**Background**

A research institute inspects power lines, searches and maps from the air. Its battery multirotors spend too much of a field day on the charger. It needs a hydrogen fuel cell multirotor drone that its own crew can transport, fly and repair. Two will be built a year.

**Goals**

- Hover for 20 minutes without payload, and for at least 10 minutes with 2.5 kg.
- Give static thrust of at least 1.8 times the take-off weight, payload included.
- Make a controlled landing after any one rotor fails.
- Stow by hand, without tools, in a vehicle bay 1,100 × 1,100 mm and 650 mm high.
- Let the crew exchange the fuel cell with hand tools, leaving the landing gear on.
- Stop the rotors and shut off the hydrogen on a remote command.

**Constraints**

- Take-off mass with payload stays below 25 kg, the limit of the operator's flight permit.
- The payload fixes with four M4 screws on a 60 × 100 mm rectangle underneath, and runs on a nominal 44.4 V supply.
- The field station fills hydrogen to 300 bar. The pressure vessel must be certified.
- A hard landing adds 380 N to the aircraft's weight. Each rotor station must bear 150 N upward.
- Use is outdoors in dry weather, at 0 to 40 °C.
- Parts and labour should stay below €45,000 per aircraft, with no tooling that two aircraft a year cannot repay.

The designer's answer:

**What has to be lifted**

I budget 16 kg empty, so 18.5 kg with payload. Sudden failure of one rotor rules out four single rotors. A flat ring of eight would have more disc area and hover on less power, but it needs eight arms with eight folds and locks, the dearest milled parts. The cost aim decides for four arms with two coaxial rotors each.

With 520 mm discs, four disc areas make 0.85 m². Ideal hover power is 157^1.5 / √(2 × 1.225 × 0.85) = 1.36 kW. I allow 2.35 kW from the bus, an overall efficiency of 58%. At 3,500 rpm that is at most 2,350 / 8 / 367 = 0.8 N m per motor, and about 0.92 N m with payload. The direct-drive motor gives 1.2 N m lasting and 2.9 N m peak. A 26 inch propeller would need 1.3 times the torque for the same thrust, the motor's whole lasting rating, so I stay with 20 inch folding blades.

Each speed controller is limited to 24 A. All eight then take 8.5 kW, and thrust rises to (8.5 / 2.35)^(2/3) = 2.36 times the empty weight, or 370 N.

**Energy**

Stacks sized for 8.5 kW would be three and a half times too large for hover. I let the fuel cell carry the mean and the batteries the peaks. Two stacks of 60 bought cells feed a 2.4 kW converter. Two 6-cell packs in series lie directly on the 44.4 V bus, good for 198 A against the 138 A they must add.

A bought 2 L cylinder at 300 bar yields about 705 Wh of electricity. With half of the batteries' 147 Wh kept for landing, (705 + 73) / 2,350 gives 0.33 h. With payload, hover takes 2.9 kW. The batteries add 0.55 kW, and 80% of their charge lasts 13 minutes.

The cylinder lies on a tray on top, where leaked hydrogen rises clear. Underneath, it would compete with payload and fuel cell and lengthen the legs. The 458 mm fuel cell hangs between the skids, and its fans blow down.

**Arms that fold sideways**

An arm folding downward would reach 341 mm below its hinge, and the arms are only 320 mm above the ground. So the hinges stand upright, and thrust acts along their pins instead of working the locks open.

The arm is a carbon tube, 28 mm across with a 1.5 mm wall. At 150 N, the moment at the root collar's outer end is 150 × 395 = 59 N m. On 782 mm³ that is 76 MPa, and perhaps three times as much beside a 2.6 mm clocking hole. Those holes take dog-point screws that hold the rotors upright.

Fold base and head are milled 6061. A spring plunger drives a 6° taper into a hardened seat and wedges the faces shut. Its knob stands out until the arm is home. Disc springs press two bronze flanges with 2 kN, giving 2,000 × 0.17 × (0.0035 + 0.0045), or about 3 N m, to hold a folded arm. Leads run inside the tubes. The hinge lies 24 mm off-axis, so a fold takes 24 × π/2 = 38 mm of lead, which three loose turns supply.

**Frame and legs**

Two decks 38 mm apart are screwed to the clamps of the arm roots. I choose G10 over carbon plate: it costs less and insulates around the bus. The lower deck is 4 mm thick because the legs push on it; the top deck and tray are 3 mm.

If one skid takes the whole landing, 380 + 181 = 561 N, each of its two struts gets 280 N. The lever to the strut's upper end is 121 mm, so the 25 × 22 mm carbon tube sees 34 N m and 55 MPa.

**Keeping the fuel cell from swaying**

Two bent sheet hangers carry the fuel cell and payload, about 8 kg. Alone, they are a parallelogram. Two full 70 × 2.5 mm webs, 109 mm high with clamped ends, give 118 N/mm, hence √(118,000 / 8) / 2π = 19 Hz at best. Two braces of the same 5052 sheet therefore run from the hangers' feet to the inner root clamps. Their diagonals carry side loads past the deck's soft middle.

The stacks bolt to two aluminium spine bars, so their weight does not pass through plastic. Slots take up each clamped stack's varying length.

**Making two a year**

Moulds for the fuel cell case would never repay themselves. Case, cradle, feet and battery seats are sintered PA12, and the payload's threads are metal inserts. Decks and tray are routed, hangers and braces laser-cut and bent, clamps and pod housings milled, motor bells and plugs turned. Cells, converter, fans, valves, windings, magnets, blades and pressure equipment are bought.

**Gas, leads and assembly**

The regulator drops 300 bar to 0.9 bar. An excess-flow valve and a normally closed valve in its outlet guard the hose, and a second normally closed valve guards the stacks. The stop command cuts the throttles, disables the converter and shuts both normally closed valves. The regulator's valve gets its 5 V and the command by the pressure transducer's lead. The main power leads loop outside one end of the frame, where their plugs can be parted. Sockets on one board are alike only where their pin-out is alike.

The motors go into the arms first, then the arms and braces on to the lower deck, followed by the top deck and legs. The finished fuel cell rises between the braces. Batteries, tray and cylinder follow, and propellers come last, after the spin check. To exchange the fuel cell, the crew parts the leads and hose, takes out four spine screws and slides it out between the legs.

**Check against the brief**

- Hover 20 minutes, and 10 with payload: missed at the listed weight. The sums give 20 and 13 at 16 kg. My piece-by-piece weight list comes to about 17.7 kg. That would cut them to roughly 11 and 7 minutes: without payload, hover then takes 2.35 × (17.7 / 16)^1.5 = 2.73 kW, and the batteries' 73 Wh cover the 0.38 kW that the stacks lack for only 0.19 h. Larger packs and a larger cylinder must go in, sized together with their own weight. Above 370 / (1.8 × 9.81) = 20.9 kg with payload, the controllers' 24 A limit must rise too.
- Thrust 1.8: to be tested. The sums give 2.0 at 18.5 kg and 1.87 at 20.2 kg, but they assume that full power is used as efficiently as hover power.
- Rotor failure: to be tested. The remaining rotor on an arm gives at least 46 N, half of its pair's thrust. An equal share with payload is 45 N at 18.5 kg but 50 N at 20.2 kg, where the two neighbouring arms may have to carry more. The rotor also exceeds its lasting torque. It is good for a landing only.
- Stowage: met, 1,000 × 950 × 570 mm including the cable ties' tails, with blades swung inward.
- Fuel cell exchange: met, four screws with the legs in place. The case is 206 mm wide, and the struts beside its top are 271 mm apart.
- Remote stop: to be tested. It shuts the gas off at the regulator's outlet and at the fuel cell's inlet. With the inlet valve alone, the hose would stay open to the cylinder, and a leak just under the excess-flow valve's 250 L/min could feed a fire of 250 / 60 × 10.8 = 45 kW.
- Below 25 kg: met as drawn, 18.5 kg budgeted and 20.2 kg on the heavier list. The larger packs and cylinder and the deck's reinforcement must together stay under the 4.8 kg that this leaves.
- Payload fixing and supply: met, four M4 inserts at 60 × 100 mm and a fused tap on the bus. The mounting face is only 73 mm above the ground, so a deeper payload needs longer legs.
- Filling and vessel: the bought cylinder takes 300 bar; its certificate is still to be confirmed with the order.
- 150 N per station: to be tested; the tube's nominal stress is 76 MPa.
- Hard landing: missed for the top deck's margin, otherwise to be tested. I estimate up to 280 MPa beside the top deck's screws in a drifting touchdown, against 340 MPa for G10. That margin of 1.2 is too thin under batteries and cylinder: the deck must be reinforced there, at some weight, until the stress stays below 340 / 1.5 = 227 MPa with the larger packs and cylinder aboard.
- Dry use at 0 to 40 °C: to be tested, stack cooling at 40 °C above all.
- €45,000: not costed. Parts and labour must be priced before release, larger energy store included. Four folds, G10 plates and printed cases serve it.

One more risk stays open. With payload, I estimate that the hanging mass pitches at 26 Hz, while other modes lie near the rotors' 58 Hz in hover. A tethered run must log these before the flight controller's filters are set. Filters don't cure a resonance: if the rotors excite a mode, the hangers, braces or deck that shake must be stiffened before release.

The model below still lacks two changes. Next:

1. Weigh the pieces, then settle the energy store; this holds up release, as cradle, battery seats and top deck depend on it.
2. Rework the top deck for that store's weight; this holds up release too.

design.py (build123d, millimetres) builds the pieces and their assembly, and ends with product, the parts list, where each made piece names the folder of its shop programs. Its other words: bodies: what moves as one, the first standing still; joins: how the copies of a body hold; joints: a tree, each at 0 in the pose drawn; stops: copies that meet at the end of a range; cables: drawn only; order: each copy with the way it comes from, and how far; show: about six seconds of the product at work; yearly: how many are made in a year; spec: the ratings, loads, sizes and flows of such a product; drives: what moves each axis; tools: tool points with their payload; balances: it walks, flies, swims or balances. Part 1 of 4:

FILE: design.py
"""Hydrogen fuel cell multirotor: four folding arms, eight coaxial rotors, a cylinder on top and the fuel cell between the skids."""

import functools
import math

from build123d import *


# ---------------------------------------------------------------- sizes

# Metric threads: pitch, tap drill, clearance hole, countersink
PITCH = {3: 0.5, 4: 0.7, 5: 0.8, 6: 1.0, 10: 1.0}  # M10 is fine
TAP_DRILL = {3: 2.5, 4: 3.3, 5: 4.2, 6: 5.0, 10: 9.0}
CLEAR = {3: 3.4, 4: 4.5, 5: 5.5, 6: 6.6}
SINK = {3: 6.72, 4: 8.96}
RUN_OUT = 2  # drilled beyond a blind thread
LEAD_IN = 0.5
BOND = 0.1  # play of a bonded seat, on the diameter

# Arms
ARM_Z = 320
ARM_ANGLES = (45, 135, 225, 315)
TUBE_START, FOLD_R, POD_R = 92, 260, 565
TUBE_D, TUBE_PLAY, TUBE_WALL = 28, 0.06, 1.5
SOCKET_D, PASSAGE_D = 33, 22
CLOCK_M, CLOCK_L, CLOCK_AT = 4, 4, 14  # a set screw in each socket and clamp puts its dog into a hole of the tube, and sets the rotors upright
DOG_D, DOG_L, CLOCK_HOLE = 2.5, 1.25, 2.6
CLOCK_R = (TUBE_D - TUBE_PLAY) / 2 + CLOCK_L - DOG_L

# Slit clamp of the fold and pod sockets
LUG_OUT, LUG_H, LUG_FILLET = 25.5, 14, 5.5
LUG_SCREW_Y, LUG_SCREWS = 21, (4.5, 13.5)  # screws from the socket's mouth
LUG_SEAT, LUG_SEAT_D = 4.5, 6
SLIT, SLIT_SAW, SLIT_FLOOR, SLIT_RUN = 1, 40, 12.5, 15

# Fold
FOLD_H, FOLD_SIDE, FOLD_CORNER = 34, 18, 6
BASE_FLANGE, HEAD_FLANGE, SLEEVE = 12, 10, 40
LUG_LENGTH, BAND_Y = 18, 17
HINGE_Y, KNUCKLE_R, KNUCKLE_H, BUSH_FLANGE, FORK_PLAY = 24, 6, 14, 1, 0.2
FORK_LOW, FORK_HIGH = -KNUCKLE_H / 2 - BUSH_FLANGE, KNUCKLE_H / 2 + BUSH_FLANGE + FORK_PLAY
FORK_FLOOR, FORK_INSIDE, RELIEF_R = 6.5, 14.5, 2.25
HEEL = 12  # meets the base when the arm is folded
FOLD_RANGE = 90
PIN_D, PIN_HEAD_D, PIN_PLAY, PIN_M, PIN_TAIL, BUSH_D, BUSH_PRESS = 6, 8, 0.04, 6, 13, 8, 0.03
PIN_KEY_Z, PIN_KEY_D, PIN_KEY_DEPTH, PIN_KEY_L = 12.5, 4.6, 2, 6  # a set screw keeps the pin from turning and lets it sink
# Disc springs draw the pin's head on to the bushes with 2 kN; their friction of 3 N m keeps a folded arm where it is put
DISC_BORE, DISC_D, DISC_PACK = 6.2, 12.5, 4.3
TONGUE_IN, TONGUE_OUT, TONGUE_H, TONGUE_LENGTH = 18.2, 27.5, 16, 14
# The lock is a captive index plunger. Its spring drives a self-locking taper into a hardened seat, and the knob stands out until the arm is home.
LOCK_X, LOCK_M, LOCK_STROKE = 6, 10, 5.5
LOCK_PIN, LOCK_TAPER, LOCK_DEPTH, LOCK_RESERVE = 6, 6, 4.5, 1.5  # the reserve takes up tolerance and wear
LOCK_SEAT_D, LOCK_SEAT_L, LOCK_HOLE, LOCK_DRAIN = 9, LOCK_DEPTH + LOCK_RESERVE, 8.98, 3
LOCK_DRAW = 0.25  # the seat is so much wider a side and lies so much behind the pin, which therefore wedges the fold's faces shut
LOCK_HEX, LOCK_HEX_H, LOCK_NECK, KNOB_D, KNOB_H = 12, 3, 9, 13, 11

# Pod
POD_D, POD_BORE, POD_H = 72, 66, 46
NECK_X, NECK_W, NECK_H, NECK_FILLET = 49, 37, 36, 5.5
POD_MOUTH, POD_TUBE_END = 77, 42
BASE_SCREW_Z, BASE_SCREW_ANGLES = 4.5, (45, 135, 225, 315)
LAMP_HOLE, LAMP_SCREW_ANGLES = 10, (-33, 33)
BEZEL_T, BEZEL_H, BEZEL_W = 2.5, 22, 50
LAMP_L, LAMP_W, LAMP_FLOOR, LAMP_FRONT, LAMP_BOARD_T = 31, 12, 37, 40.5, 1
LAMP_BOARD = (LAMP_L - 0.5, LAMP_W - 0.5)

# Motor, from the end face of the pod
SPIGOT_D, SPIGOT_H, WELL_D, FLOOR_UNDER, FLOOR_TOP = 65.96, 8, 54, -2, 3
BASE_TOP, TROUGH_IN, TROUGH_OUT = 7.5, 26, 68
STEM_D, STEM_TOP, LAND_D = 22, 19, 14
BEARING_BORE, BEARING_D, BEARING_W, INNER_RING_D = 8, 16, 5, 10.6  # 688
STATOR_D, STATOR_H, STATOR_SLOTS, WINDING = 61.6, 10, 24, 3
MAGNET_IN, MAGNETS, MAGNET_H, YOKE_IN, YOKE_Z, YOKE_TOP = 62.6, 28, 9, 68, 8, 19.5
BELL_RIM, BELL_ROOF, BELL_TOP, BELL_BOSS_D = 26, 25.5, 33, 28
SHAFT_SEAT, SHAFT_HEAD_D, SHAFT_HEAD_H = 10, 12, 2
SHAFT_PRESS, BEARING_SEAT = 0.035, BEARING_D - 0.012
BELL_VENTS, BELL_VENT_D, BELL_VENT_Z = 12, 2.5, 21.7  # the turning bell throws its air, and any water, out here
PHASE_HOLES = [(24 * math.cos(math.radians(a)), 24 * math.sin(math.radians(a))) for a in (-15, 0, 15)]
PHASE_HOLE_D = 5  # passes a bullet plug
ESC_D, ESC_H, ESC_SCREWS = 52, 9, [(0, -17), (0, 17)]
ESC_NOTCH_X, ESC_NOTCH_W, FEED_X, FEED_H, LINK_ANGLE, LINK_H = 20, 19, -20, 8, 135, 6

# Propeller
PIVOT_R, HUB_END_R, HUB_MID_R, HUB_T, HUB_H = 19, 8, 14, 6, 12.6
POST_D, PIVOT_THREAD, BLOCK_L, BLOCK_W, CAP_T = 6, 7, 20, 25, 2.5
HUB_SCREWS = [(0, -9), (0, 9)]
PIVOTS = [(PIVOT_R, 0), (-PIVOT_R, 0)]
CAP_WINDOWS, CAP_WINDOW_D = [(-8, 0), (8, 0)], 7
ROOT_T, EYE_R, BLADE_RANGE = 6, 8.5, 90
# station, leading edge, trailing edge, pitch angle, thickness, rise
BLADE_ROWS = [(12, 8.5, -8.5, 0, 5.4, 0), (22, 9.5, -12, 9, 5.2, 0), (36, 11, -25, 20, 4.8, 0), (54, 12, -36, 22, 4.5, 0), (72, 12, -38, 21, 4.2, 0),
              (94, 12, -33, 18, 3.8, 0), (120, 11.5, -26, 15, 3.3, 0), (155, 10.5, -21, 12, 2.8, 0), (190, 9.5, -17, 10, 2.3, 0),
              (218, 8.5, -15, 9, 1.9, 0), (232, 5, -15, 8, 1.6, -1.5), (241, -7, -16, 8, 1, -5)]
BLADE_HEADINGS = [(162, -33), (35, -134), (63, -94), (-63, 117), (118, -46), (-69, 117), (75, -111), (76, -104)]

# Centre frame
DECK_T, LOWER_T, DECK_GAP, DECK_HALF, DECK_FLAT = 3, 4, 38, 126, 151  # the lower deck takes the landing
NOSE_Y, DECK_CORNER = 151, 6
LOWER_FACE, TOP_Z = ARM_Z - DECK_GAP / 2, ARM_Z + DECK_GAP / 2
LOWER_Z, TOP_FACE = LOWER_FACE - LOWER_T, TOP_Z + DECK_T
CLAMP_W, CLAMP_T, CLAMP_GAP, CLAMP_BOLT_Y = 46, 10, 1, 19
CLAMP_SEAT, CLAMP_THREAD, ROOT_SCREW_Y, ROOT_THREAD = 9, 8.5, 13, 8
CLAMP_STATION, COLLAR_STATION = 100, 145
COLLAR_D, COLLAR_L, COLLAR_HOLE_ANGLES = 35, 20, (-45, 45)
COLLAR_HOLE_X = (CLAMP_T + COLLAR_L) / 2
SPACER_D, SPACER_THREAD = 8, 10
LEG_BOLTS = [(x, y) for x in (-18, 18) for y in (95, 117)]
HANGER_X, HANGER_TOP_Y = 20, 58
POST_H = 55
POSTS = [(x, y) for x in (-100, 100) for y in (-48, 48)]
TRAY_L, TRAY_W, TRAY_WINDOW = 224, 130, (44, 56)
TRAY_Z = TOP_FACE + POST_H
TRAY_FACE = TRAY_Z + DECK_T
LOWER_PORT_X, TOP_PORT_X, SIDE_PORT = 92, 108, (52, 18)
BOARD_SIDE, BOARD_CORNER, BOARD_HOLE, BOARD_T, STANDOFF_H = 100, 8, 41, 1.6, 12
BATTERY_INLET, CELL_INLET, BUS_TAP = [(29, -39), (39, -29)], [(18.5, -31), (31, -18.5)], [(-31, 37), (-37, 31)]  # plus, then minus
XT90_PITCH = 10.9
ARM_JACK, PILOT_JACK, MONITOR_JACK = (42, 17), (31, 24), (42, -18)

# Landing gear
LEG_TILT, LEG_X, LEG_Y = 23, 44, 102
BRACKET_L, BRACKET_IN, BRACKET_OUT, BRACKET_SEAT, BRACKET_WEB, BRACKET_BAY = 120, 88, 126, 16, 6, 56
PLUG_PILOT_D, PLUG_PILOT, PLUG_COLLAR, PLUG_STUB, PLUG_SEAT, PLUG_HEAD_ROOM = 16, 3, 22, 40, 8.5, 11
STRUT_D, STRUT_WALL, STRUT_L = 25, 1.5, 252
SKID_D, SKID_WALL, SKID_L, SKID_Y = 30, 1.5, 994, 238  # centred on their feet
FOOT_WALL, FOOT_SOCKET, FOOT_CLEAR = 5, 37, 5
CAP_HEAD, CAP_STUB = 3, 12

# Cylinder, regulator and cradle
TANK_D, TANK_Z, TANK_WALL = 105, 465, 5
TANK_NOSE, TANK_SHOULDER, TANK_DOME, NECK_END, NECK_D = -202, 108, 50, 172, 32
GUARD_T, GUARD_PLAY, GUARD_OPEN, GUARD_START = 2.8, 0.4, 26, 96
REGULATOR_D, REGULATOR_L, VALVE_AT = 38, 78, 24
CRADLE_W, SADDLE_Y, SADDLE_T, SADDLE_H, CRADLE_WALL, CRADLE_SIDE = 92, 80, 20, 33, 3, 27
CRADLE_BOLTS = [(x, y) for x in (-33, 33) for y in (-46, 46)]
TIE_W, TIE_T, TIE_ANGLE, TIE_TAIL = 5, 1.5, 48, 85
LINER_T = 1
RIB_W, RIB_T, RIB_H, RIB_PLAY = 50, 4, 4.5, 0.3  # a rib under the neck guard sits in the cradle, and stops the cylinder both ways

# Batteries and avionics
PACK_L, PACK_W, PACK_H, PACK_Y = 138, 43, 42, 99
PAD_L, PAD_T, SEAT_T, SEAT_HOLE = 110, 1, 4.5, 10
PACK_FLOOR = SEAT_T + PAD_T
STRAP_X, STRAP_W, STRAP_T, STRAP_SLOTS, SLOT_W = 39, 20, 1.5, (74, 142), 4
PILOT_L, PILOT_W, PILOT_H, DAMPER_T = 94, 44, 17, 4
DECK_PORTS, DECK_PORT = [(0, -38), (0, 38)], (44, 18)
MAST_AT, MAST_LEAN, MAST_H, MAST_BOLTS = (-84, 30), 26, 83, [(0, -17), (0, 17)]
PUCK_D, PUCK_H = 68, 14
HELIX_AT, HELIX_D, HELIX_H = (95, -8), 31, 68
ROD_D, ROD_L, ROD_OUT, ROD_LEANS = 10, 122, 34, (36, -17)
SMA_D, SMA_PITCH, SMA_HOLE, SMA_Y, SMA_DROP = 6.35, 0.706, 6.6, 58, 17  # SMA bulkhead, 1/4-36
ANGLE_T, ANGLE_W, ANGLE_Y = 1.5, 24, 53
SWITCH_AT = (62, 12)
BULLET_D, BULLET_L = 12, 54  # AS150

# Fuel cell
CASE_IN, CASE_END, CASE_HALF, CASE_WALL = 40, 229, 103, 2
CASE_FLOOR, CASE_SEAM, CASE_TOP = 97, 150, 186
CASE_BROW, CASE_CROWN, CASE_CHIN, CASE_EDGE = 12.5, 20, 15, 7
DUCT, DUCT_MOUTH, DUCT_Z = (148, 188, 54), (134, 160, 47), 67  # length, width, corner
LOUVRES, LOUVRE_PITCH, LOUVRE_W, LOUVRE_RUNS = 19, 8.4, 4.4, [(50, 112), (115, 175), (178, 222.7)]
VENT_D, VENT_PITCH = 2.6, 7
WINDOW_W, WINDOW_Z = 116, (118, 176)
STACK_X, STACK_Z, STACK_Y = 133, 153, 86
PLATE_L, PLATE_H, PLATE_T = 150, 50, 10
CELL_L, CELL_H, CELLS, CELL_PITCH = 140, 44, 60, 2.6
SHEET_T, GASKET_T, GASKET_SQUEEZE = 1, 1.5, 0.3
COLLECTOR_Y = STACK_Y - PLATE_T / 2 - (GASKET_T - GASKET_SQUEEZE) - SHEET_T
RODS = [(x, z) for x in (-70, 0, 70) for z in (-20, 20)]  # class 8.8; together they press the cells with 6 kN
ROD_LENGTH, ROD_SLEEVE = 194, 6
PORT_X, PORT_Z, GAS_D, PORT_DEPTH = -59, 7, 2.5, 6
STACK_SCREWS, LID_SCREWS, CORE_SCREWS = (-50, 50), (-60, 60), (-8, 8)
PLATE_POCKETS, PLATE_POCKET, PLATE_POCKET_R, PLATE_THREAD = (-24, 24), (42, 34, 6), 6, 9.5
TAB_Z, TAB_W, TAB_L = -10, 8, 17
BAR_W, BAR_T, BAR_L = 14, 5, 400
STACK_FLOAT = 1  # each end plate's screws may lie so far off their place, either way: a clamped stack's length varies
BAR_Z = STACK_Z + PLATE_H / 2
FAN, FAN_H, FAN_FLANGE, FAN_HOLES, FAN_BORE, FAN_Z = 120, 38, 4, 105, 116, 111
COOLER, COOLER_H, COOLER_HOLES, COOLER_GAP = 60, 15, 50, 0.5  # the converter's fan, which stands clear of the fins
SHROUD_T = 2
CORE_HALF, CORE_Y, CORE_PAD = 39.7, 97, (120, 6)  # the tubs lean on the pad
CORE_WALL, CORE_FLOOR, CORE_TOP = 2.5, 3, BAR_Z + BAR_T
CORE_RIB_Y, CORE_RIB_Z = 83, (167, 174.5)  # between the leak sensor and the tips of the spine screws
FLOOR_SLOTS, LID_SLOTS, LID_HALF, HATCH_BOLTS = (61, 69, 77, 85), (55, 63), 70.5, [(31, -64), (-31, 64)]
PAYLOAD_BOLTS, PAYLOAD_Z = [(x, y) for x in (-30, 30) for y in (-50, 50)], 73  # four M4 inserts
INSERT_D, INSERT_DEPTH = 5, 10
# The converter loses up to 100 W. Its fan draws 8 L/s through 0.07 m2 of fins, which stay within 40 K of the air.
CONVERTER, FIN_H, FIN_GAPS, FIN_PITCH, FIN_GAP = (60, 100, 46), 20, 18, 3.25, 2.25
CONVERTER_Z = CASE_FLOOR + CORE_FLOOR
CONVERTER_SCREWS = [(x, y) for x in (-24, 24) for y in (-40, 40)]
TERMINAL_Y, TERMINAL_Z, TERMINAL, CONVERTER_JACK_Y = 34, 33, 3, 45
CONTROL_L, CONTROL_W, CONTROL_CORNER = 66, 72, 3
FAN_JACK, SENSOR_JACK, VALVE_JACK, SUPPLY_JACK, SERIAL_JACK = (26, 0), (26.5, 12.6), (-16, -31), (12, -30), (-3, -31)
CONVERTER_JACK, COOLER_JACK, GAS_JACK = (2, 31), (-12, 31), (26, -31)
CONTROL_HOLES = [(x, y) for x in (-26, 26) for y in (-21, 21)]
LEAD_HOLES, LEAD_HOLE_D = [(23, -44), (10, -44)], 9  # plus, then minus
LID_T, GROMMET_WALL, GROMMET_LIP = CASE_TOP - CORE_TOP, 1.6, 1.5
MANIFOLD_X, MANIFOLD_Z, MANIFOLD = 20, 150, (30, 30, 14)
VALVE_IN, VALVE_OUT, BRANCH_X, GAUGE_DEPTH = 11, 19, 6, 5.5
VALVE_SCREWS, VALVE_THREAD = [(-11, 12), (11, 12)], 6
WALL_SCREWS, WALL_THREAD = [(-10.5, 3), (10.5, 3)], 6.5
SOCKET_AT, SNIFFER_AT, SNIFFER = (-20, 107), (-26, 159), (18, 14, 10)
GAUGE_L, HEX_OUT = 22, 5  # the hexagons of coupling and vent stand clear of the wall and its screws
HANGER_T, HANGER_W, HANGER_WEB, HANGER_IN, HANGER_OUT, HANGER_WINDOW = 2.5, 70, 74, 50, 93, (36, 66)
HANGER_WINDOW_R, HANGER_RELIEF, CLINCH_HOLE = 10, 9, 5.4
# Two braces of the hangers' sheet tie the ears of their feet to the inner root clamps, and keep the fuel cell from swaying
EAR_X, EAR_H, EAR_SCREWS, SHEET_CORNER = 36, 33, (14, 26), 2
BRACE_FOOT, BRACE_KNEE, BRACE_LEAN, BRACE_OUT, BRACE_HALF = 7, 38, 10, 68, 86
BRACE_LEG_W, BRACE_HOLE = 21, 4.8  # ISO 273 coarse, for the scatter of the bends
BRACE_HAUNCH, BRACE_SHOULDER, BRACE_APEX, BRACE_NOTCH = 4, 40, 62, 71  # up the slope from the knee
BRACE_BAR, BRACE_FILLET = 12, 4


# ---------------------------------------------------------------- sketch and hole helpers

MIN3 = (Align.CENTER, Align.CENTER, Align.MIN)
MAX3 = (Align.CENTER, Align.CENTER, Align.MAX)


def polar(r, angle):
    return r * math.cos(math.radians(angle)), r * math.sin(math.radians(angle))


def swing(point, angle):
    c, s = polar(1, angle)
    return point[0] * c - point[1] * s, point[0] * s + point[1] * c


def figure(points, plane=Plane.XY):
    """A closed outline; a point's third number rounds that corner."""
    with BuildSketch() as sketch:
        with BuildLine():
            Polyline([p[:2] for p in points], close=True)
        make_face()
        for p in points:
            if len(p) > 2:
                fillet(sketch.vertices().sort_by_distance((*p[:2], 0))[0], p[2])
    face = sketch.face()
    return plane * (face if face.normal_at().Z > 0 else -face)


def half_section(points):
    """Radius and height of a round piece, for a revolve about Z."""
    return figure(points, Plane.XZ)


def hole(at, along, d, depth):
    with Locations(Plane(at, z_dir=along)):
        Cylinder(d / 2, depth, align=MIN3, mode=Mode.SUBTRACT)


def tapped(at, along, m, depth):
    """A blind thread, and the drilled hole beyond it."""
    hole(at, along, m, depth)
    hole(at, along, TAP_DRILL[m], depth + RUN_OUT)


def mouth(at, along, d, size=LEAD_IN):
    """The chamfer or countersink at a hole's mouth."""
    with Locations(Plane(at, z_dir=along)):
        Cone(d / 2 + size, d / 2, size, align=MIN3, mode=Mode.SUBTRACT)


def block(x, y, z, mode=Mode.ADD):
    with Locations((sum(x) / 2, sum(y) / 2, sum(z) / 2)):
        Box(abs(x[1] - x[0]), abs(y[1] - y[0]), abs(z[1] - z[0]), mode=mode)


def rod(at, along, d, length):
    with Locations(Plane(at, z_dir=along)):
        Cylinder(d / 2, length, align=MIN3)


def lozenge(mid_r, end_r, reach):
    """Two end circles joined to a larger middle one by tangents."""
    lean = math.degrees(math.acos((mid_r - end_r) / reach))
    (mx, my), (ex, ey) = polar(mid_r, lean), polar(end_r, lean)
    with BuildSketch() as sketch:
        Circle(mid_r)
        with Locations((reach, 0), (-reach, 0)):
            Circle(end_r)
        add(figure([(reach + ex, ey), (mx, my), (-mx, my), (-reach - ex, ey), (-reach - ex, -ey), (-mx, -my), (mx, -my), (reach + ex, -ey)]))
    return sketch.sketch


UP, DOWN = (0, 0, 1), (0, 0, -1)


# ---------------------------------------------------------------- arms

def socket_section(side):
    """The sleeve with its clamp lug, seen along the arm."""
    with BuildSketch() as sketch:
        Circle(SOCKET_D / 2)
        with Locations((side * LUG_OUT / 2, 0)):
            Rectangle(LUG_OUT, LUG_H)
        fillet([v for v in sketch.vertices() if abs(abs(v.Y) - LUG_H / 2) < 0.01 and abs(v.X) < LUG_OUT - 1], LUG_FILLET)
    return sketch.sketch


def slit_line(x, inward, side):
    """Where the centre of the slitting saw runs, for a socket with its mouth at x."""
    y = side * (SLIT_FLOOR + SLIT_SAW / 2)
    return (x - inward * SLIT_SAW / 2, y), (x + inward * SLIT_RUN, y)


def lug_screws(x, inward, side):
    return [(x + inward * d, side * LUG_SCREW_Y) for d in LUG_SCREWS]


def slit_clamp(x, inward, side, depth):
    """Tube seat, clocking screw, slit and clamp screws of a socket."""
    hole((x, 0, 0), (inward, 0, 0), TUBE_D, depth)
    hole((x + inward * (depth - CLOCK_AT), 0, 0), DOWN, CLOCK_M, SOCKET_D)
    mouth((x, 0, 0), (inward, 0, 0), TUBE_D)
    a, b = slit_line(x, inward, side)
    with BuildSketch() as slit:
        with Locations(((a[0] + b[0]) / 2, a[1])):
            SlotCenterToCenter(abs(b[0] - a[0]), SLIT_SAW)
    extrude(slit.sketch, SLIT / 2, both=True, mode=Mode.SUBTRACT)
    for sx, sy in lug_screws(x, inward, side):
        hole((sx, sy, LUG_SEAT), UP, LUG_SEAT_D, LUG_H)
        hole((sx, sy, 0), UP, CLEAR[3], LUG_H)
        hole((sx, sy, 0), DOWN, 3, LUG_H)


def fold_sleeve(flange, way):
    """The sleeve behind a fold flange; its lug is cut back between clamp and flange."""
    near, far = way * flange, way * (flange + SLEEVE - LUG_LENGTH)
    extrude(Plane.YZ.offset(near) * socket_section(1), SLEEVE, dir=(way, 0, 0))
    notch = figure([(near, BAND_Y, LUG_FILLET), (far, BAND_Y, LUG_FILLET), (far, LUG_OUT + 5), (near, LUG_OUT + 5)])
    extrude(notch, FOLD_H, both=True, mode=Mode.SUBTRACT)


LOCK_SEAT = (-LOCK_X - LOCK_DRAW, -FOLD_SIDE, 0)
FORK_RELIEFS = (FORK_LOW + RELIEF_R, FORK_HIGH - RELIEF_R)


def make_fold_base():
    out, top = HINGE_Y + KNUCKLE_R, FOLD_H / 2
    with BuildPart() as p:
        fold_sleeve(BASE_FLANGE, -1)
        extrude(figure([(-FOLD_SIDE, -top, FOLD_CORNER), (out, -top), (out, top), (-FOLD_SIDE, top, FOLD_CORNER)], Plane.YZ), -BASE_FLANGE)
        rod((0, HINGE_Y, -top), UP, 2 * KNUCKLE_R, FOLD_H)
        # The fork; the ledge that stays in it stops the head's heel
        fork = [(FORK_INSIDE, FORK_LOW, RELIEF_R), (out + 1, FORK_LOW), (out + 1, FORK_HIGH), (FORK_INSIDE, FORK_HIGH, RELIEF_R)]
        extrude(figure(fork, Plane.YZ.offset(-FORK_FLOOR)), 2 * FORK_FLOOR, mode=Mode.SUBTRACT)
        block((-BASE_FLANGE, 0), (HINGE_Y, out + 1), (FORK_LOW, FORK_HIGH), Mode.SUBTRACT)
        for z in FORK_RELIEFS:
            hole((0, HINGE_Y, z), (-1, 0, 0), 2 * RELIEF_R, BASE_FLANGE)
        hole((0, HINGE_Y, top), DOWN, PIN_D, FOLD_H)
        hole((0, HINGE_Y, top), DOWN, PIN_HEAD_D, top)
        mouth((0, HINGE_Y, top), DOWN, PIN_HEAD_D, 0.3)
        hole((0, HINGE_Y, PIN_KEY_Z), (-1, 0, 0), CLOCK_M, BASE_FLANGE)
        hole((0, 0, 0), (-1, 0, 0), PASSAGE_D, BASE_FLANGE)
        mouth((0, 0, 0), (-1, 0, 0), PASSAGE_D)
        hole(LOCK_SEAT, (0, 1, 0), LOCK_DRAIN, FOLD_SIDE)
        hole(LOCK_SEAT, (0, 1, 0), LOCK_HOLE, LOCK_SEAT_L)
        mouth(LOCK_SEAT, (0, 1, 0), LOCK_HOLE, 0.3)
        slit_clamp(-BASE_FLANGE - SLEEVE, 1, 1, SLEEVE)
    return p.part


def make_fold_head():
    top, arm, ear = FOLD_H / 2, KNUCKLE_H / 2, TONGUE_H / 2
    upper = [(HINGE_Y + HEEL, arm), (FORK_INSIDE, arm, RELIEF_R), (FORK_INSIDE, top), (-FOLD_SIDE + 3, top, FOLD_CORNER), (-TONGUE_OUT, ear)]
    with BuildPart() as p:
        fold_sleeve(HEAD_FLANGE, 1)
        extrude(figure(upper + [(q[0], -q[1], *q[2:]) for q in reversed(upper)], Plane.YZ), HEAD_FLANGE)
        rod((0, HINGE_Y, -arm), UP, 2 * KNUCKLE_R, KNUCKLE_H)
        block((-TONGUE_LENGTH, 0), (-TONGUE_OUT, -TONGUE_IN), (-ear, ear))
        hole((0, HINGE_Y, arm), DOWN, BUSH_D, KNUCKLE_H)
        hole((-LOCK_X, -TONGUE_OUT, 0), (0, 1, 0), LOCK_M, TONGUE_OUT - TONGUE_IN)
        hole((0, 0, 0), (1, 0, 0), PASSAGE_D, HEAD_FLANGE)
        mouth((0, 0, 0), (1, 0, 0), PASSAGE_D)
        slit_clamp(HEAD_FLANGE + SLEEVE, -1, 1, SLEEVE)
    return p.part


BUSH_R, BUSH_L = (BUSH_D + BUSH_PRESS) / 2, KNUCKLE_H / 2 - 0.2
BUSH_PROFILE = [(BUSH_R - 0.3, BUSH_L), (BUSH_R, BUSH_L - 0.3), (BUSH_R, 0), (KNUCKLE_R - 0.2, 0), (KNUCKLE_R - 0.2, -BUSH_FLANGE)]


def make_hinge_bush():
    """One from each side of the knuckle; the flanges are the fold's friction faces."""
    with BuildPart() as p:
        revolve(half_section([(PIN_D / 2, BUSH_L), *BUSH_PROFILE, (PIN_D / 2, -BUSH_FLANGE)]), Axis.Z)
    return p.part


PIN_R, PIN_HEAD_R, PIN_CHAMFER, PIN_GUIDE = (PIN_D - PIN_PLAY) / 2, (PIN_HEAD_D - PIN_PLAY) / 2, 0.7, 2.5
PIN_END, PIN_THREAD_END, PIN_STEP = -FOLD_H / 2 - PIN_TAIL, -FOLD_H / 2 - PIN_GUIDE, FORK_HIGH - FORK_PLAY
PIN_PROFILE = [(PIN_R - PIN_CHAMFER, PIN_END), (PIN_R, PIN_END + PIN_CHAMFER), (PIN_R, PIN_STEP), (PIN_HEAD_R, PIN_STEP), (PIN_HEAD_R, FOLD_H / 2)]


def make_hinge_pin():
    """The thread's crest has the shank's size, within 6g, and there is no relief: so it passes the bushes and guides every disc spring."""
    with BuildPart() as p:
        revolve(half_section([(0, PIN_END), *PIN_PROFILE, (0, FOLD_H / 2)]), Axis.Z)
        hole((PIN_KEY_DEPTH - PIN_HEAD_R, 0, PIN_KEY_Z), (-1, 0, 0), PIN_KEY_D, PIN_HEAD_D)
    return p.part


LOCK_THREAD, LOCK_REACH, LOCK_SLOPE = 9, TONGUE_OUT - FOLD_SIDE, math.tan(math.radians(LOCK_TAPER))


def make_lock_body():
    """The plunger's fixed part; Z runs out from the tongue."""
    with BuildPart() as p:
        with BuildSketch():
            RegularPolygon(LOCK_HEX / 2, 6, major_radius=False)
        extrude(amount=LOCK_HEX_H)
        rod((0, 0, 0), UP, LOCK_NECK, LOCK_HEX_H + KNOB_H - 2)
        rod((0, 0, 0), DOWN, LOCK_M, LOCK_THREAD)
        hole((0, 0, -LOCK_THREAD), UP, LOCK_PIN + 0.03, LOCK_THREAD + LOCK_HEX_H + KNOB_H)
    return p.part


def make_lock_pin():
    """The plunger's taper pin with its knob, which caps the body."""
    r, tip, skirt = LOCK_PIN / 2, -LOCK_REACH - LOCK_DEPTH, LOCK_HEX_H + LOCK_RESERVE
    roof, top, inside = skirt + KNOB_H - 2, skirt + KNOB_H, LOCK_NECK / 2 + 0.2
    with BuildPart() as p:
        revolve(half_section([(0, tip), (r - LOCK_DEPTH * LOCK_SLOPE, tip, 0.5), (r, -LOCK_REACH), (r, roof), (inside, roof), (inside, skirt), (KNOB_D / 2 - 1, skirt), (KNOB_D / 2 - 1, skirt + 4),
                              (KNOB_D / 2, skirt + 5), (KNOB_D / 2, top, 1), (0, top)]), Axis.Z)
    return p.part


def make_lock_seat():
    r, wide = LOCK_SEAT_D / 2, LOCK_PIN / 2 + LOCK_DRAW
    with BuildPart() as p:
        revolve(half_section([(wide, 0), (r, 0), (r, 0.3 - LOCK_SEAT_L), (r - 0.3, -LOCK_SEAT_L), (wide - LOCK_SEAT_L * LOCK_SLOPE, -LOCK_SEAT_L)]), Axis.Z)
    return p.part


def make_pod_housing():
    top = POD_H / 2
    with BuildPart() as p:
        # The neck, and the rib that carries the clamp lug on to the ring
        for near, high in ((NECK_W / 2, NECK_H), (LUG_OUT, LUG_H)):
            with BuildSketch(Plane.XY.offset(-high / 2)) as waist:
                with Locations(Rot(0, 0, 180)):
                    Circle(POD_D / 2)
                add(figure([(0, -near), (0, NECK_W / 2), (-NECK_X, NECK_W / 2), (-NECK_X, -near)]))
                fillet([v for v in waist.vertices() if abs(math.hypot(v.X, v.Y) - POD_D / 2) < 0.01], NECK_FILLET)
            extrude(amount=high)
        Cylinder(POD_D / 2, POD_H, rotation=(0, 0, 180))
        extrude(Plane.YZ.offset(-NECK_X) * socket_section(-1), POD_MOUTH - NECK_X, dir=(-1, 0, 0))
        Cylinder(POD_BORE / 2, POD_H, rotation=(0, 0, 90), mode=Mode.SUBTRACT)
        for end in (-1, 1):
            mouth((0, 0, end * top), (0, 0, -end), POD_BORE)
            for angle in BASE_SCREW_ANGLES:
                at, inward = (*polar(POD_D / 2 + 0.5, angle), end * (top - BASE_SCREW_Z)), (*polar(-1, angle), 0)
                hole(at, inward, CLEAR[3], 5)
                mouth(at, inward, CLEAR[3], (SINK[3] - CLEAR[3]) / 2 + 0.5)
        hole((0, 0, 0), (-1, 0, 0), PASSAGE_D, POD_TUBE_END)
        hole((0, 0, 0), (1, 0, 0), LAMP_HOLE, POD_D)
        for angle in LAMP_SCREW_ANGLES:
            hole((0, 0, 0), (*polar(1, angle), 0), 3, POD_D)
        slit_clamp(-POD_MOUTH, 1, -1, POD_MOUTH - POD_TUBE_END)
    return p.part


def make_lamp_bezel():
    with BuildPart() as p:
        Cylinder(POD_D / 2 + BEZEL_T, BEZEL_H)
        with BuildSketch(Plane.YZ):
            RectangleRounded(BEZEL_W, BEZEL_H - 0.2, 7)
        extrude(amount=POD_D, mode=Mode.INTERSECT)
        with BuildSketch(Plane.YZ.offset(LAMP_FRONT)):
            SlotOverall(LAMP_L + 3, LAMP_W + 3)
        extrude(amount=-10)
        Cylinder(POD_D / 2, POD_H, mode=Mode.SUBTRACT)
        with BuildSketch(Plane.YZ.offset(LAMP_FLOOR)):
            SlotOverall(LAMP_L, LAMP_W)
        extrude(amount=10, mode=Mode.SUBTRACT)
        hole((0, 0, 0), (1, 0, 0), LAMP_HOLE, POD_D)
        for angle in LAMP_SCREW_ANGLES:
            hole((0, 0, 0), (*polar(1, angle), 0), CLEAR[3], POD_D)
            hole((*polar(POD_D / 2 + 2, angle), 0), (*polar(1, angle), 0), 6.2, 10)
    return p.part


def make_lamp_board():
    with BuildPart() as p:
        with BuildSketch():
            SlotOverall(*LAMP_BOARD)
        extrude(amount=LAMP_BOARD_T)
    return p.part


def make_lamp_lens():
    with BuildPart() as p:
        with BuildSketch():
            SlotOverall(*LAMP_BOARD)
        extrude(amount=4)
        fillet(p.edges().group_by(Axis.Z)[-1], 1.4)
        with BuildSketch():
            SlotOverall(LAMP_L - 2.9, LAMP_W - 2.9)
        extrude(amount=3, mode=Mode.SUBTRACT)
    return p.part


def make_tube(d, wall, length, holes=()):
    """Rolled carbon tube, bought cut to length. A clocking hole has its station and its angle from the underside."""
    with BuildPart() as p:
        with BuildSketch():
            Circle(d / 2)
            Circle(d / 2 - wall, mode=Mode.SUBTRACT)
        extrude(amount=length)
        for station, angle in holes:
            hole((0, 0, station), (*polar(1, angle), 0), CLOCK_HOLE, d)
    return p.part


# ---------------------------------------------------------------- motors and propellers

LOWER_SEAT, UPPER_SEAT = FLOOR_UNDER + BEARING_W, STEM_TOP - BEARING_W
STEM_OUTSIDE = [(STEM_D / 2 - 0.5, STEM_TOP), (STEM_D / 2, STEM_TOP - 0.5), (STEM_D / 2, BASE_TOP), (POD_D / 2 - 0.4, BASE_TOP), (POD_D / 2, BASE_TOP - 0.4), (POD_D / 2, 0)]
SPIGOT_OUTSIDE = [(SPIGOT_D / 2 - 0.5, -SPIGOT_H), (SPIGOT_D / 2, -SPIGOT_H + 0.5), (SPIGOT_D / 2, 0), (POD_D / 2, 0)]
SEAT_INSIDE = [(BEARING_SEAT / 2 + 0.3, STEM_TOP), (BEARING_SEAT / 2, STEM_TOP - 0.3), (BEARING_SEAT / 2, UPPER_SEAT), (LAND_D / 2, UPPER_SEAT), (LAND_D / 2, LOWER_SEAT)]
WELL_INSIDE = [(WELL_D / 2, -SPIGOT_H), (WELL_D / 2, FLOOR_UNDER), (BEARING_SEAT / 2 + 0.3, FLOOR_UNDER), (BEARING_SEAT / 2, FLOOR_UNDER + 0.3), (BEARING_SEAT / 2, LOWER_SEAT)]


def make_motor_base():
    with BuildPart() as p:
        revolve(half_section(STEM_OUTSIDE + SPIGOT_OUTSIDE[-2::-1] + WELL_INSIDE + SEAT_INSIDE[::-1]), Axis.Z)
        with BuildSketch(Plane.XY.offset(FLOOR_TOP)):
            Circle(TROUGH_OUT / 2)
            Circle(TROUGH_IN / 2, mode=Mode.SUBTRACT)
        extrude(amount=BASE_TOP, mode=Mode.SUBTRACT)
        for x, y in PHASE_HOLES:
            hole((x, y, FLOOR_TOP), DOWN, PHASE_HOLE_D, FLOOR_TOP - FLOOR_UNDER)
        for x, y in ESC_SCREWS:
            hole((x, y, FLOOR_TOP), DOWN, 3, FLOOR_TOP - FLOOR_UNDER)
        for angle in BASE_SCREW_ANGLES:
            hole((0, 0, -BASE_SCREW_Z), (*polar(1, angle), 0), 3, POD_D)
    return p.part


def make_stator():
    r = STATOR_D / 2
    with BuildPart() as p:
        with BuildSketch(Plane.XY.offset(BASE_TOP)):
            Circle(r)
            with PolarLocations(r, STATOR_SLOTS, 180 / STATOR_SLOTS):
                Rectangle(22, 1.6, mode=Mode.SUBTRACT)
            Circle((STEM_D + BOND) / 2, mode=Mode.SUBTRACT)
        extrude(amount=STATOR_H)
        with Locations((0, 0, BASE_TOP + STATOR_H / 2)):
            with PolarLocations(r - 6, STATOR_SLOTS):
                Box(8, 3.6, STATOR_H + 2 * WINDING)
    return p.part


def make_magnet_ring():
    with BuildPart() as p:
        with BuildSketch(Plane.XY.offset(YOKE_Z)):
            Circle(POD_D / 2)
            Circle(YOKE_IN / 2, mode=Mode.SUBTRACT)
        extrude(amount=YOKE_TOP - YOKE_Z)
        with Locations((0, 0, YOKE_Z + MAGNET_H / 2)):
            with PolarLocations(MAGNET_IN / 2 + 1.5, MAGNETS):
                Box(3, 5.6, MAGNET_H)
    return p.part


BELL_SKIRT = YOKE_Z + MAGNET_H + 0.2
BELL_OUTSIDE = [(BELL_BOSS_D / 2 - 0.4, BELL_TOP), (BELL_BOSS_D / 2, BELL_TOP - 0.4), (BELL_BOSS_D / 2, BELL_RIM + 3), (POD_D / 2 - 2, BELL_RIM), (POD_D / 2, BELL_RIM - 2), (POD_D / 2, YOKE_TOP)]
BELL_SPIGOT = [((YOKE_IN - BOND) / 2 - 0.3, BELL_SKIRT), ((YOKE_IN - BOND) / 2, BELL_SKIRT + 0.3), ((YOKE_IN - BOND) / 2, YOKE_TOP), (POD_D / 2, YOKE_TOP)]
BELL_INSIDE = [(32, BELL_SKIRT), (32, BELL_RIM - 2.5), (BELL_BOSS_D / 2, BELL_ROOF), (SHAFT_SEAT / 2, BELL_ROOF)]


def make_motor_bell():
    with BuildPart() as p:
        revolve(half_section(BELL_OUTSIDE + BELL_SPIGOT[-2::-1] + BELL_INSIDE + [(SHAFT_SEAT / 2, BELL_TOP)]), Axis.Z)
        for x, y in HUB_SCREWS:
            hole((x, y, BELL_TOP), DOWN, 3, BELL_TOP)
        for k in range(BELL_VENTS):
            angle = 360 * k / BELL_VENTS
            hole((*polar(POD_D / 2 + 1, angle), BELL_VENT_Z), (*polar(-1, angle), 0), BELL_VENT_D, 7)
    return p.part


SHAFT_END, SHAFT_THREAD = FLOOR_UNDER + 0.3, 10
SHAFT_PROFILE = [(BEARING_BORE / 2 - 0.4, SHAFT_END), (BEARING_BORE / 2, SHAFT_END + 0.4), (BEARING_BORE / 2, STEM_TOP), (SHAFT_SEAT / 2 - 0.1, STEM_TOP), (SHAFT_SEAT / 2 - 0.1, BELL_ROOF - 1),
                 ((SHAFT_SEAT + SHAFT_PRESS) / 2, BELL_ROOF - 0.5), ((SHAFT_SEAT + SHAFT_PRESS) / 2, BELL_TOP), (SHAFT_HEAD_D / 2 - 0.02, BELL_TOP), (SHAFT_HEAD_D / 2 - 0.02, BELL_TOP + SHAFT_HEAD_H)]


def make_motor_shaft():
    with BuildPart() as p:
        revolve(half_section([(0, SHAFT_END), *SHAFT_PROFILE, (0, BELL_TOP + SHAFT_HEAD_H)]), Axis.Z)
        tapped((0, 0, SHAFT_END), UP, 5, SHAFT_THREAD)
    return p.part


SLEEVE_D, SLEEVE_BORE, SLEEVE_L = 10.5, BEARING_BORE + 0.1, UPPER_SEAT - LOWER_SEAT


def make_bearing_spacer():
    """Faced to suit the land between the outer rings, so that the end screw takes the play out of both bearings."""
    with BuildPart() as p:
        Cylinder(SLEEVE_D / 2, SLEEVE_L, align=MIN3)
        hole((0, 0, 0), UP, SLEEVE_BORE, SLEEVE_L)
    return p.part


def make_ring(inside, outside, width):
    with BuildPart() as p:
        Cylinder(outside / 2, width, align=MIN3)
        hole((0, 0, 0), UP, inside, width)
    return p.part


def make_speed_controller():
    """Potted in a round aluminium case that lies on the motor base for cooling. The phase leads pass a notch, and plug into the ledge behind it."""
    half = ESC_NOTCH_W / 2
    with BuildPart() as p:
        Cylinder(ESC_D / 2, ESC_H, align=MAX3, rotation=(0, 0, 90))
        hole((0, 0, 0), DOWN, 18, ESC_H)
        for x, y in ESC_SCREWS:
            hole((x, y, 0), DOWN, CLEAR[3], ESC_H)
        block((ESC_NOTCH_X, ESC_D), (-half, half), (-ESC_H, 0), Mode.SUBTRACT)
        block((ESC_NOTCH_X - 1.5, ESC_D / 2 + 1), (-half - 1, half + 1), (-ESC_H - 4, -ESC_H))
        for x, y in PHASE_HOLES:
            hole((x, y, -ESC_H), DOWN, 3.5, 4)
        rod((14, -11, -ESC_H - 4), (0, 1, 0), 8.2, 22)  # capacitor
        block((FEED_X, FEED_X + 10), (-8, 8), (-ESC_H - FEED_H, -ESC_H))  # keyed plug for the arm's supply and signals, XT60 with four signal pins
        with Locations(Rot(0, 0, LINK_ANGLE)):
            block((16, ESC_D / 2), (-5, 5), (-ESC_H - LINK_H, -ESC_H))  # keyed plug of the link between both controllers, XT30 with two signal pins
    return p.part


def make_propeller_hub():
    with BuildPart() as p:
        extrude(lozenge(HUB_MID_R, HUB_END_R, PIVOT_R), HUB_T)
        with BuildSketch():
            RectangleRounded(BLOCK_L, BLOCK_W, 2.5)
            add(lozenge(HUB_MID_R, HUB_END_R, PIVOT_R), mode=Mode.INTERSECT)
        extrude(amount=HUB_H)
        for x, y in PIVOTS:
            rod((x, y, 0), UP, POST_D, HUB_H)
            tapped((x, y, HUB_H), DOWN, 3, PIVOT_THREAD)
        for x, y in HUB_SCREWS:
            hole((x, y, 0), UP, CLEAR[3], HUB_H)
        hole((0, 0, 0), UP, SHAFT_HEAD_D, SHAFT_HEAD_H + 1)
        mouth((0, 0, 0), UP, SHAFT_HEAD_D, 0.3)
    return p.part


def make_hub_cap():
    with BuildPart() as p:
        extrude(lozenge(HUB_MID_R, HUB_END_R, PIVOT_R), CAP_T)
        for x, y in PIVOTS + HUB_SCREWS:
            hole((x, y, 0), UP, CLEAR[3], CAP_T)
        for x, y in CAP_WINDOWS:
            hole((x, y, 0), UP, CAP_WINDOW_D, CAP_T)
    return p.part


def aerofoil(x, lead, trail, angle, thick, rise):
    """A cambered section at station x, turned nose up about the blade's spar."""
    shape = [(0, 0), (0.04, 0.3), (0.25, 0.58), (0.6, 0.48), (0.92, 0.16), (1, 0), (0.92, -0.06), (0.6, -0.24), (0.25, -0.42), (0.04, -0.26)]
    points = [swing((lead + (trail - lead) * u, thick * v), angle) for u, v in shape]
    return Wire(Edge.make_spline([(x, y, z + rise) for y, z in points], periodic=True, parameters=list(range(len(shape) + 1))))


@functools.cache
def make_blade_ccw():
    """20 x 9 inch folding blade. Its neck meets the hub's block at a quarter turn."""
    neck, touch = PIVOT_R - BLOCK_L / 2 - 0.02, BLOCK_W / 2 - 2.5
    with BuildPart() as p:
        with BuildSketch():
            Circle(EYE_R)
            add(figure([(0, -EYE_R + 0.1), (touch, -neck), (touch + 7, -neck), (touch + 7, neck), (touch, neck), (0, EYE_R - 0.1)]))
        extrude(amount=ROOT_T / 2, both=True)
        add(Solid.make_loft([aerofoil(*row) for row in BLADE_ROWS]))
        hole((0, 0, -ROOT_T), UP, POST_D + 0.1, 2 * ROOT_T)
    return p.part


def make_blade_cw():
    with BuildPart() as p:
        add(make_blade_ccw().mirror(Plane.XZ))
    return p.part


# ---------------------------------------------------------------- centre frame

ROOT_BOLTS = [swing((r, y), a) for a in ARM_ANGLES for r in (CLAMP_STATION, COLLAR_STATION) for y in (-ROOT_SCREW_Y, ROOT_SCREW_Y)]
SPACERS = [swing(q, a) for a in (0, 180) for q in LEG_BOLTS]

HANGER_BOLTS = [swing((x, HANGER_TOP_Y), a) for a in (0, 180) for x in (-HANGER_X, HANGER_X)]
BRACE_BOLTS = [(x, y) for x, y in ROOT_BOLTS if abs(x) < BRACE_OUT]
BARE_BOLTS = [at for at in ROOT_BOLTS if at not in BRACE_BOLTS]
BOARD_POSTS = [swing((BOARD_HOLE, BOARD_HOLE), a) for a in ARM_ANGLES]
KEY_HOLE = 9
TRAY_HOLES = [(POSTS + CRADLE_BOLTS, CLEAR[4]), ([(MAST_AT[0] + x, MAST_AT[1] + y) for x, y in MAST_BOLTS], CLEAR[3]), ([HELIX_AT], SMA_HOLE), ([MAST_AT], KEY_HOLE),
              (HANGER_BOLTS, KEY_HOLE - 1)]  # the fuel cell's screws are reached through tray and top deck
LOWER_HOLES = [(ROOT_BOLTS + BOARD_POSTS, CLEAR[3]), (SPACERS + HANGER_BOLTS, CLEAR[4])]
TOP_HOLES = [(ROOT_BOLTS, CLEAR[3]), (SPACERS + POSTS, CLEAR[4]), (HANGER_BOLTS, KEY_HOLE)]


def deck(half_y):
    """An octagon whose slanted sides carry the arms."""
    diagonal = DECK_FLAT * math.sqrt(2)
    quarter = [(DECK_HALF, diagonal - DECK_HALF), (diagonal - half_y, half_y)]
    half = quarter + [(-x, y) for x, y in reversed(quarter)]
    return figure([(x, y, DECK_CORNER) for x, y in half + [(-x, -y) for x, y in half]])


def make_lower_deck():
    with BuildPart() as p:
        extrude(deck(DECK_HALF), LOWER_T)
        with BuildSketch():
            Circle(28)
            with Locations((LOWER_PORT_X, 0), (-LOWER_PORT_X, 0)):
                SlotOverall(*SIDE_PORT, rotation=90)
            for places, d in LOWER_HOLES:
                with Locations(*places):
                    Circle(d / 2)
        extrude(amount=LOWER_T, mode=Mode.SUBTRACT)
    return p.part


def make_top_deck():
    with BuildPart() as p:
        extrude(deck(NOSE_Y), DECK_T)
        with BuildSketch():
            with Locations(*DECK_PORTS):
                SlotOverall(*DECK_PORT)
            with Locations(*[(x, side * y) for x in (-STRAP_X, STRAP_X) for y in STRAP_SLOTS for side in (-1, 1)]):
                SlotOverall(STRAP_W + SLOT_W + 1, SLOT_W)
            with Locations((TOP_PORT_X, 0), (-TOP_PORT_X, 0)):
                SlotOverall(*SIDE_PORT, rotation=90)
            for places, d in TOP_HOLES:
                with Locations(*places):
                    Circle(d / 2)
        extrude(amount=DECK_T, mode=Mode.SUBTRACT)
    return p.part


def make_tray():
    with BuildPart() as p:
        with BuildSketch():
            RectangleRounded(TRAY_L, TRAY_W, DECK_CORNER)
            RectangleRounded(*TRAY_WINDOW, 8, mode=Mode.SUBTRACT)
            for places, d in TRAY_HOLES:
                with Locations(*places):
                    Circle(d / 2, mode=Mode.SUBTRACT)
        extrude(amount=DECK_T)
    return p.part


def clamp_half():
    """Two like halves are screwed together round the tube, one screw from each side; the decks are then screwed to their backs."""
    block((-CLAMP_T / 2, CLAMP_T / 2), (-CLAMP_W / 2, CLAMP_W / 2), (CLAMP_GAP / 2, DECK_GAP / 2))
    hole((-CLAMP_T, 0, 0), (1, 0, 0), TUBE_D, 2 * CLAMP_T + COLLAR_L)
    hole((0, CLAMP_BOLT_Y, 0), UP, CLEAR[3], DECK_GAP)
    hole((0, CLAMP_BOLT_Y, CLAMP_SEAT), UP, LUG_SEAT_D, DECK_GAP)
    tapped((0, -CLAMP_BOLT_Y, CLAMP_GAP / 2), UP, 3, CLAMP_THREAD)
    for y in (-ROOT_SCREW_Y, ROOT_SCREW_Y):
        tapped((0, y, DECK_GAP / 2), DOWN, 3, ROOT_THREAD)


def make_root_clamp():
    with BuildPart() as p:
        clamp_half()
        hole((0, 0, 0), UP, CLOCK_M, DECK_GAP)
    return p.part


def make_root_collar():
    with BuildPart() as p:
        rod((CLAMP_T / 2, 0, 0), (1, 0, 0), COLLAR_D, COLLAR_L)
        split(bisect_by=Plane.XY.offset(CLAMP_GAP / 2))
        clamp_half()
        for angle in COLLAR_HOLE_ANGLES:
            hole((COLLAR_HOLE_X, 0, 0), (0, *polar(1, 90 + angle)), CLOCK_M, COLLAR_D)
    return p.part


def pillar(length):
    with BuildPart() as p:
        Cylinder(SPACER_D / 2, length, align=MIN3)
        chamfer(p.edges().filter_by(GeomType.CIRCLE), 0.3)
        tapped((0, 0, 0), UP, 4, SPACER_THREAD)
        tapped((0, 0, length), DOWN, 4, SPACER_THREAD)
    return p.part


def make_deck_spacer():
    return pillar(DECK_GAP)


def make_tray_post():
    return pillar(POST_H)


def make_distribution_board():
    with BuildPart() as p:
        with BuildSketch():
            RectangleRounded(BOARD_SIDE, BOARD_SIDE, BOARD_CORNER)
            with GridLocations(2 * BOARD_HOLE, 2 * BOARD_HOLE, 2, 2):
                Circle(1.6, mode=Mode.SUBTRACT)
            for places, d in ((BATTERY_INLET + CELL_INLET, 4.4), (BUS_TAP, 3)):
                with Locations(*places):
                    Circle(d / 2, mode=Mode.SUBTRACT)
        extrude(amount=BOARD_T)
    return p.part


# ---------------------------------------------------------------- landing gear

LEG_UP = (0, *polar(1, 90 + LEG_TILT))
LEG_DOWN = tuple(-v for v in LEG_UP)
STRUT_TOP = BRACKET_SEAT + PLUG_COLLAR


def on_leg(x, down):
    """A point so far down a strut's axis, from the underside of the lower deck."""
    return x, LEG_Y + LEG_DOWN[1] * down, LEG_DOWN[2] * down


def make_leg_bracket():
    _, y, z = on_leg(0, BRACKET_SEAT)
    seat = lambda at: z + (at - y) * math.tan(math.radians(LEG_TILT))
    with BuildPart() as p:
        extrude(figure([(BRACKET_IN, 0), (BRACKET_IN, seat(BRACKET_IN)), (BRACKET_OUT, seat(BRACKET_OUT)), (BRACKET_OUT, 0)], Plane.YZ), BRACKET_L / 2, both=True)
        block((-BRACKET_BAY / 2, BRACKET_BAY / 2), (BRACKET_IN, BRACKET_OUT), (-BRACKET_WEB, -40), Mode.SUBTRACT)
        for x, y in LEG_BOLTS:
            hole((x, y, 0), DOWN, CLEAR[4], BRACKET_WEB)
        for x in (-LEG_X, LEG_X):
            hole(on_leg(x, BRACKET_SEAT), LEG_UP, PLUG_PILOT_D, PLUG_PILOT + 0.5)
            mouth(on_leg(x, BRACKET_SEAT), LEG_UP, PLUG_PILOT_D)
            hole(on_leg(x, BRACKET_SEAT), LEG_UP, CLEAR[6], 30)
            hole(on_leg(x, PLUG_SEAT), LEG_UP, PLUG_HEAD_ROOM, 30)
    return p.part


STUB_R = STRUT_D / 2 - STRUT_WALL - BOND / 2
PLUG_TOP = [(PLUG_PILOT_D / 2 - 0.5, PLUG_PILOT), (PLUG_PILOT_D / 2 - 0.02, PLUG_PILOT - 0.5), (PLUG_PILOT_D / 2 - 0.02, 0), (STRUT_D / 2 - 0.5, 0), (STRUT_D / 2, -0.5)]
PLUG_BOTTOM = [(STUB_R - 1, -PLUG_COLLAR - PLUG_STUB), (STUB_R, -PLUG_COLLAR - PLUG_STUB + 1), (STUB_R, -PLUG_COLLAR), (STRUT_D / 2, -PLUG_COLLAR)]
PLUG_HOLLOW, PLUG_THREAD = 17, 14


def make_strut_plug():
    with BuildPart() as p:
        revolve(half_section([(0, PLUG_PILOT), *PLUG_TOP, *PLUG_BOTTOM[::-1], (0, -PLUG_COLLAR - PLUG_STUB)]), Axis.Z)
        tapped((0, 0, PLUG_PILOT), DOWN, 6, PLUG_THREAD)
        hole((0, 0, -PLUG_COLLAR - PLUG_STUB), UP, PLUG_HOLLOW, PLUG_STUB)
    return p.part


def make_foot():
    """Takes both struts, and rides on the skid, which touches the ground."""
    skid_z, end = SKID_D / 2 - LOWER_Z, STRUT_TOP + STRUT_L
    width = STRUT_D + 2 * FOOT_WALL
    top = Plane(on_leg(0, end - FOOT_SOCKET), x_dir=(1, 0, 0), z_dir=LEG_UP)
    with BuildPart() as p:
        with BuildSketch(top):
            SlotCenterToCenter(2 * LEG_X, width)
        extrude(amount=-FOOT_SOCKET - 16)
        rod((-LEG_X - width / 2, SKID_Y, skid_z), (1, 0, 0), SKID_D + 2 * FOOT_WALL, 2 * LEG_X + width)
        split(bisect_by=Plane.XY.offset(FOOT_CLEAR - LOWER_Z))
        hole((-100, SKID_Y, skid_z), (1, 0, 0), SKID_D + 0.3, 200)
        for x in (-LEG_X, LEG_X):
            hole(on_leg(x, end), LEG_UP, STRUT_D + 0.3, FOOT_SOCKET)
            mouth(on_leg(x, end - FOOT_SOCKET), LEG_DOWN, STRUT_D + 0.3, 1)
        with BuildSketch(Plane(on_leg(0, end - FOOT_SOCKET / 2), x_dir=(1, 0, 0), z_dir=(0, *polar(1, LEG_TILT)))):
            RectangleRounded(2 * LEG_X - width - 4, FOOT_SOCKET - 14, 8)
        extrude(amount=width, both=True, mode=Mode.SUBTRACT)
    return p.part


CAP_R = SKID_D / 2 - SKID_WALL - BOND / 2
CAP_PROFILE = [(CAP_R - 0.5, CAP_STUB), (CAP_R, CAP_STUB - 1), (CAP_R, 0), (SKID_D / 2 - 0.2, 0), (SKID_D / 2 - 0.2, -CAP_HEAD)]
CAP_HOLLOW = 24


def make_skid_cap():
    with BuildPart() as p:
        revolve(half_section([(0, CAP_STUB), *CAP_PROFILE, (0, -CAP_HEAD)]), Axis.Z)
        hole((0, 0, CAP_STUB), DOWN, CAP_HOLLOW, CAP_STUB)
    return p.part


# ---------------------------------------------------------------- hydrogen supply

def flask(grow):
    """The cylinder's outline, so much larger all round; Z runs toward the neck."""
    r, dome, start = TANK_D / 2 + grow, TANK_DOME + grow, TANK_NOSE + TANK_DOME
    with BuildSketch() as sketch:
        with Locations((0, start), (0, TANK_SHOULDER)):
            Ellipse(r, dome)
        with Locations((0, (start + TANK_SHOULDER) / 2)):
            Rectangle(2 * r, TANK_SHOULDER - start)
        split(bisect_by=Plane.YZ)
    return Plane.XZ * sketch.sketch


NECK_THREAD = 16  # M18 x 1.5
RIB_REACH, RIB_Y = TANK_D / 2 + GUARD_T + RIB_H, GUARD_START - GUARD_PLAY


def make_cylinder():
    with BuildPart() as p:
        revolve(flask(0), Axis.Z)
        rod((0, 0, TANK_SHOULDER), UP, NECK_D, NECK_END - TANK_SHOULDER)
        revolve(flask(-TANK_WALL), Axis.Z, mode=Mode.SUBTRACT)
        hole((0, 0, NECK_END), DOWN, 18, NECK_END - TANK_SHOULDER)
    return p.part


def make_neck_guard():
    with BuildPart() as p:
        revolve(flask(GUARD_T), Axis.Z)
        split(bisect_by=Plane.XY.offset(GUARD_START))
        block((-RIB_W / 2, RIB_W / 2), (0, RIB_REACH), (GUARD_START, GUARD_START + RIB_T))
        revolve(flask(GUARD_PLAY), Axis.Z, mode=Mode.SUBTRACT)
        hole((0, 0, TANK_SHOULDER), UP, 2 * GUARD_OPEN, 2 * TANK_DOME)
    return p.part


OUTLET_AT = 46


def make_regulator():
    """With hand valve, fill port, burst disc, transducer, a relief valve underneath, and an excess-flow valve and a shut-off valve in its outlet; Z runs away from the cylinder, -Y is up."""
    with BuildPart() as p:
        Cylinder(REGULATOR_D / 2, REGULATOR_L, align=MIN3)
        chamfer(p.edges().filter_by(GeomType.CIRCLE), 2)
        rod((0, 0, 0), DOWN, 18, NECK_THREAD)
        rod((0, 0, VALVE_AT), (0, -1, 0), 11, 42)
        rod((0, -41, VALVE_AT), (0, -1, 0), 16, 11)
        rod((0, 0, VALVE_AT), (-1, 0, 0), 13, 30)
        rod((0, 0, OUTLET_AT), (1, 0, 0), 11, 28)
        rod((0, 0, OUTLET_AT), (0, 1, 0), 11, 27)
        rod((0, 0, OUTLET_AT), (-1, 0, 0), 16, 40)  # coil of the shut-off valve, behind the outlet
        block((-26, 0), (-4, 4), (VALVE_AT, OUTLET_AT))  # takes the coil's wires to the transducer's lead
        rod((0, 0, REGULATOR_L), UP, 18, 13)
        hole((0, 0, -NECK_THREAD), UP, 4, NECK_THREAD + OUTLET_AT + 2)
        hole((0, 0, OUTLET_AT), (1, 0, 0), 4, 28)
    return p.part


def make_cradle():
    half, end = CRADLE_W / 2, SADDLE_Y + SADDLE_T / 2
    with BuildPart() as p:
        block((-half, half), (-end, end), (0, CRADLE_SIDE))
        for y in (-SADDLE_Y, SADDLE_Y):
            block((-half, half), (y - SADDLE_T / 2, y + SADDLE_T / 2), (0, SADDLE_H))
        fillet(p.edges().filter_by(Axis.Y).group_by(Axis.Z)[0], 2)
        with BuildSketch(Plane.XY.offset(CRADLE_WALL)):
            RectangleRounded(CRADLE_W - 2 * CRADLE_WALL, 2 * SADDLE_Y - SADDLE_T, 4)
        extrude(amount=SADDLE_H, mode=Mode.SUBTRACT)
        with BuildSketch():
            RectangleRounded(52, 130, 4)
        extrude(amount=CRADLE_WALL, mode=Mode.SUBTRACT)
        # The nose whose groove takes the neck guard's rib
        axis, nose = TANK_Z - TRAY_FACE, RIB_Y + RIB_T + 6
        block((-RIB_W / 2 - 4, RIB_W / 2 + 4), (end, nose), (0, 18))
        block((-RIB_W / 2 - 1, RIB_W / 2 + 1), (RIB_Y - RIB_PLAY, RIB_Y + RIB_T + RIB_PLAY), (axis - RIB_REACH - 0.5, axis), Mode.SUBTRACT)
        hole((0, RIB_Y - RIB_PLAY, axis), (0, 1, 0), TANK_D + 2 * GUARD_T + 1, nose)
        hole((0, -end, axis), (0, 1, 0), TANK_D + 2 * LINER_T, end + nose)
        for x, y in CRADLE_BOLTS:
            hole((x, y, 0), UP, CLEAR[4], CRADLE_WALL)
    return p.part


def make_saddle_liner():
    with BuildPart() as p:
        with BuildSketch(Plane.XZ):
            with Locations((0, TANK_Z - TRAY_FACE)):
                Circle(TANK_D / 2 + LINER_T)
                Circle(TANK_D / 2, mode=Mode.SUBTRACT)
        extrude(amount=SADDLE_T / 2, both=True)
        split(bisect_by=Plane.XY.offset(SADDLE_H - 1), keep=Keep.BOTTOM)
    return p.part
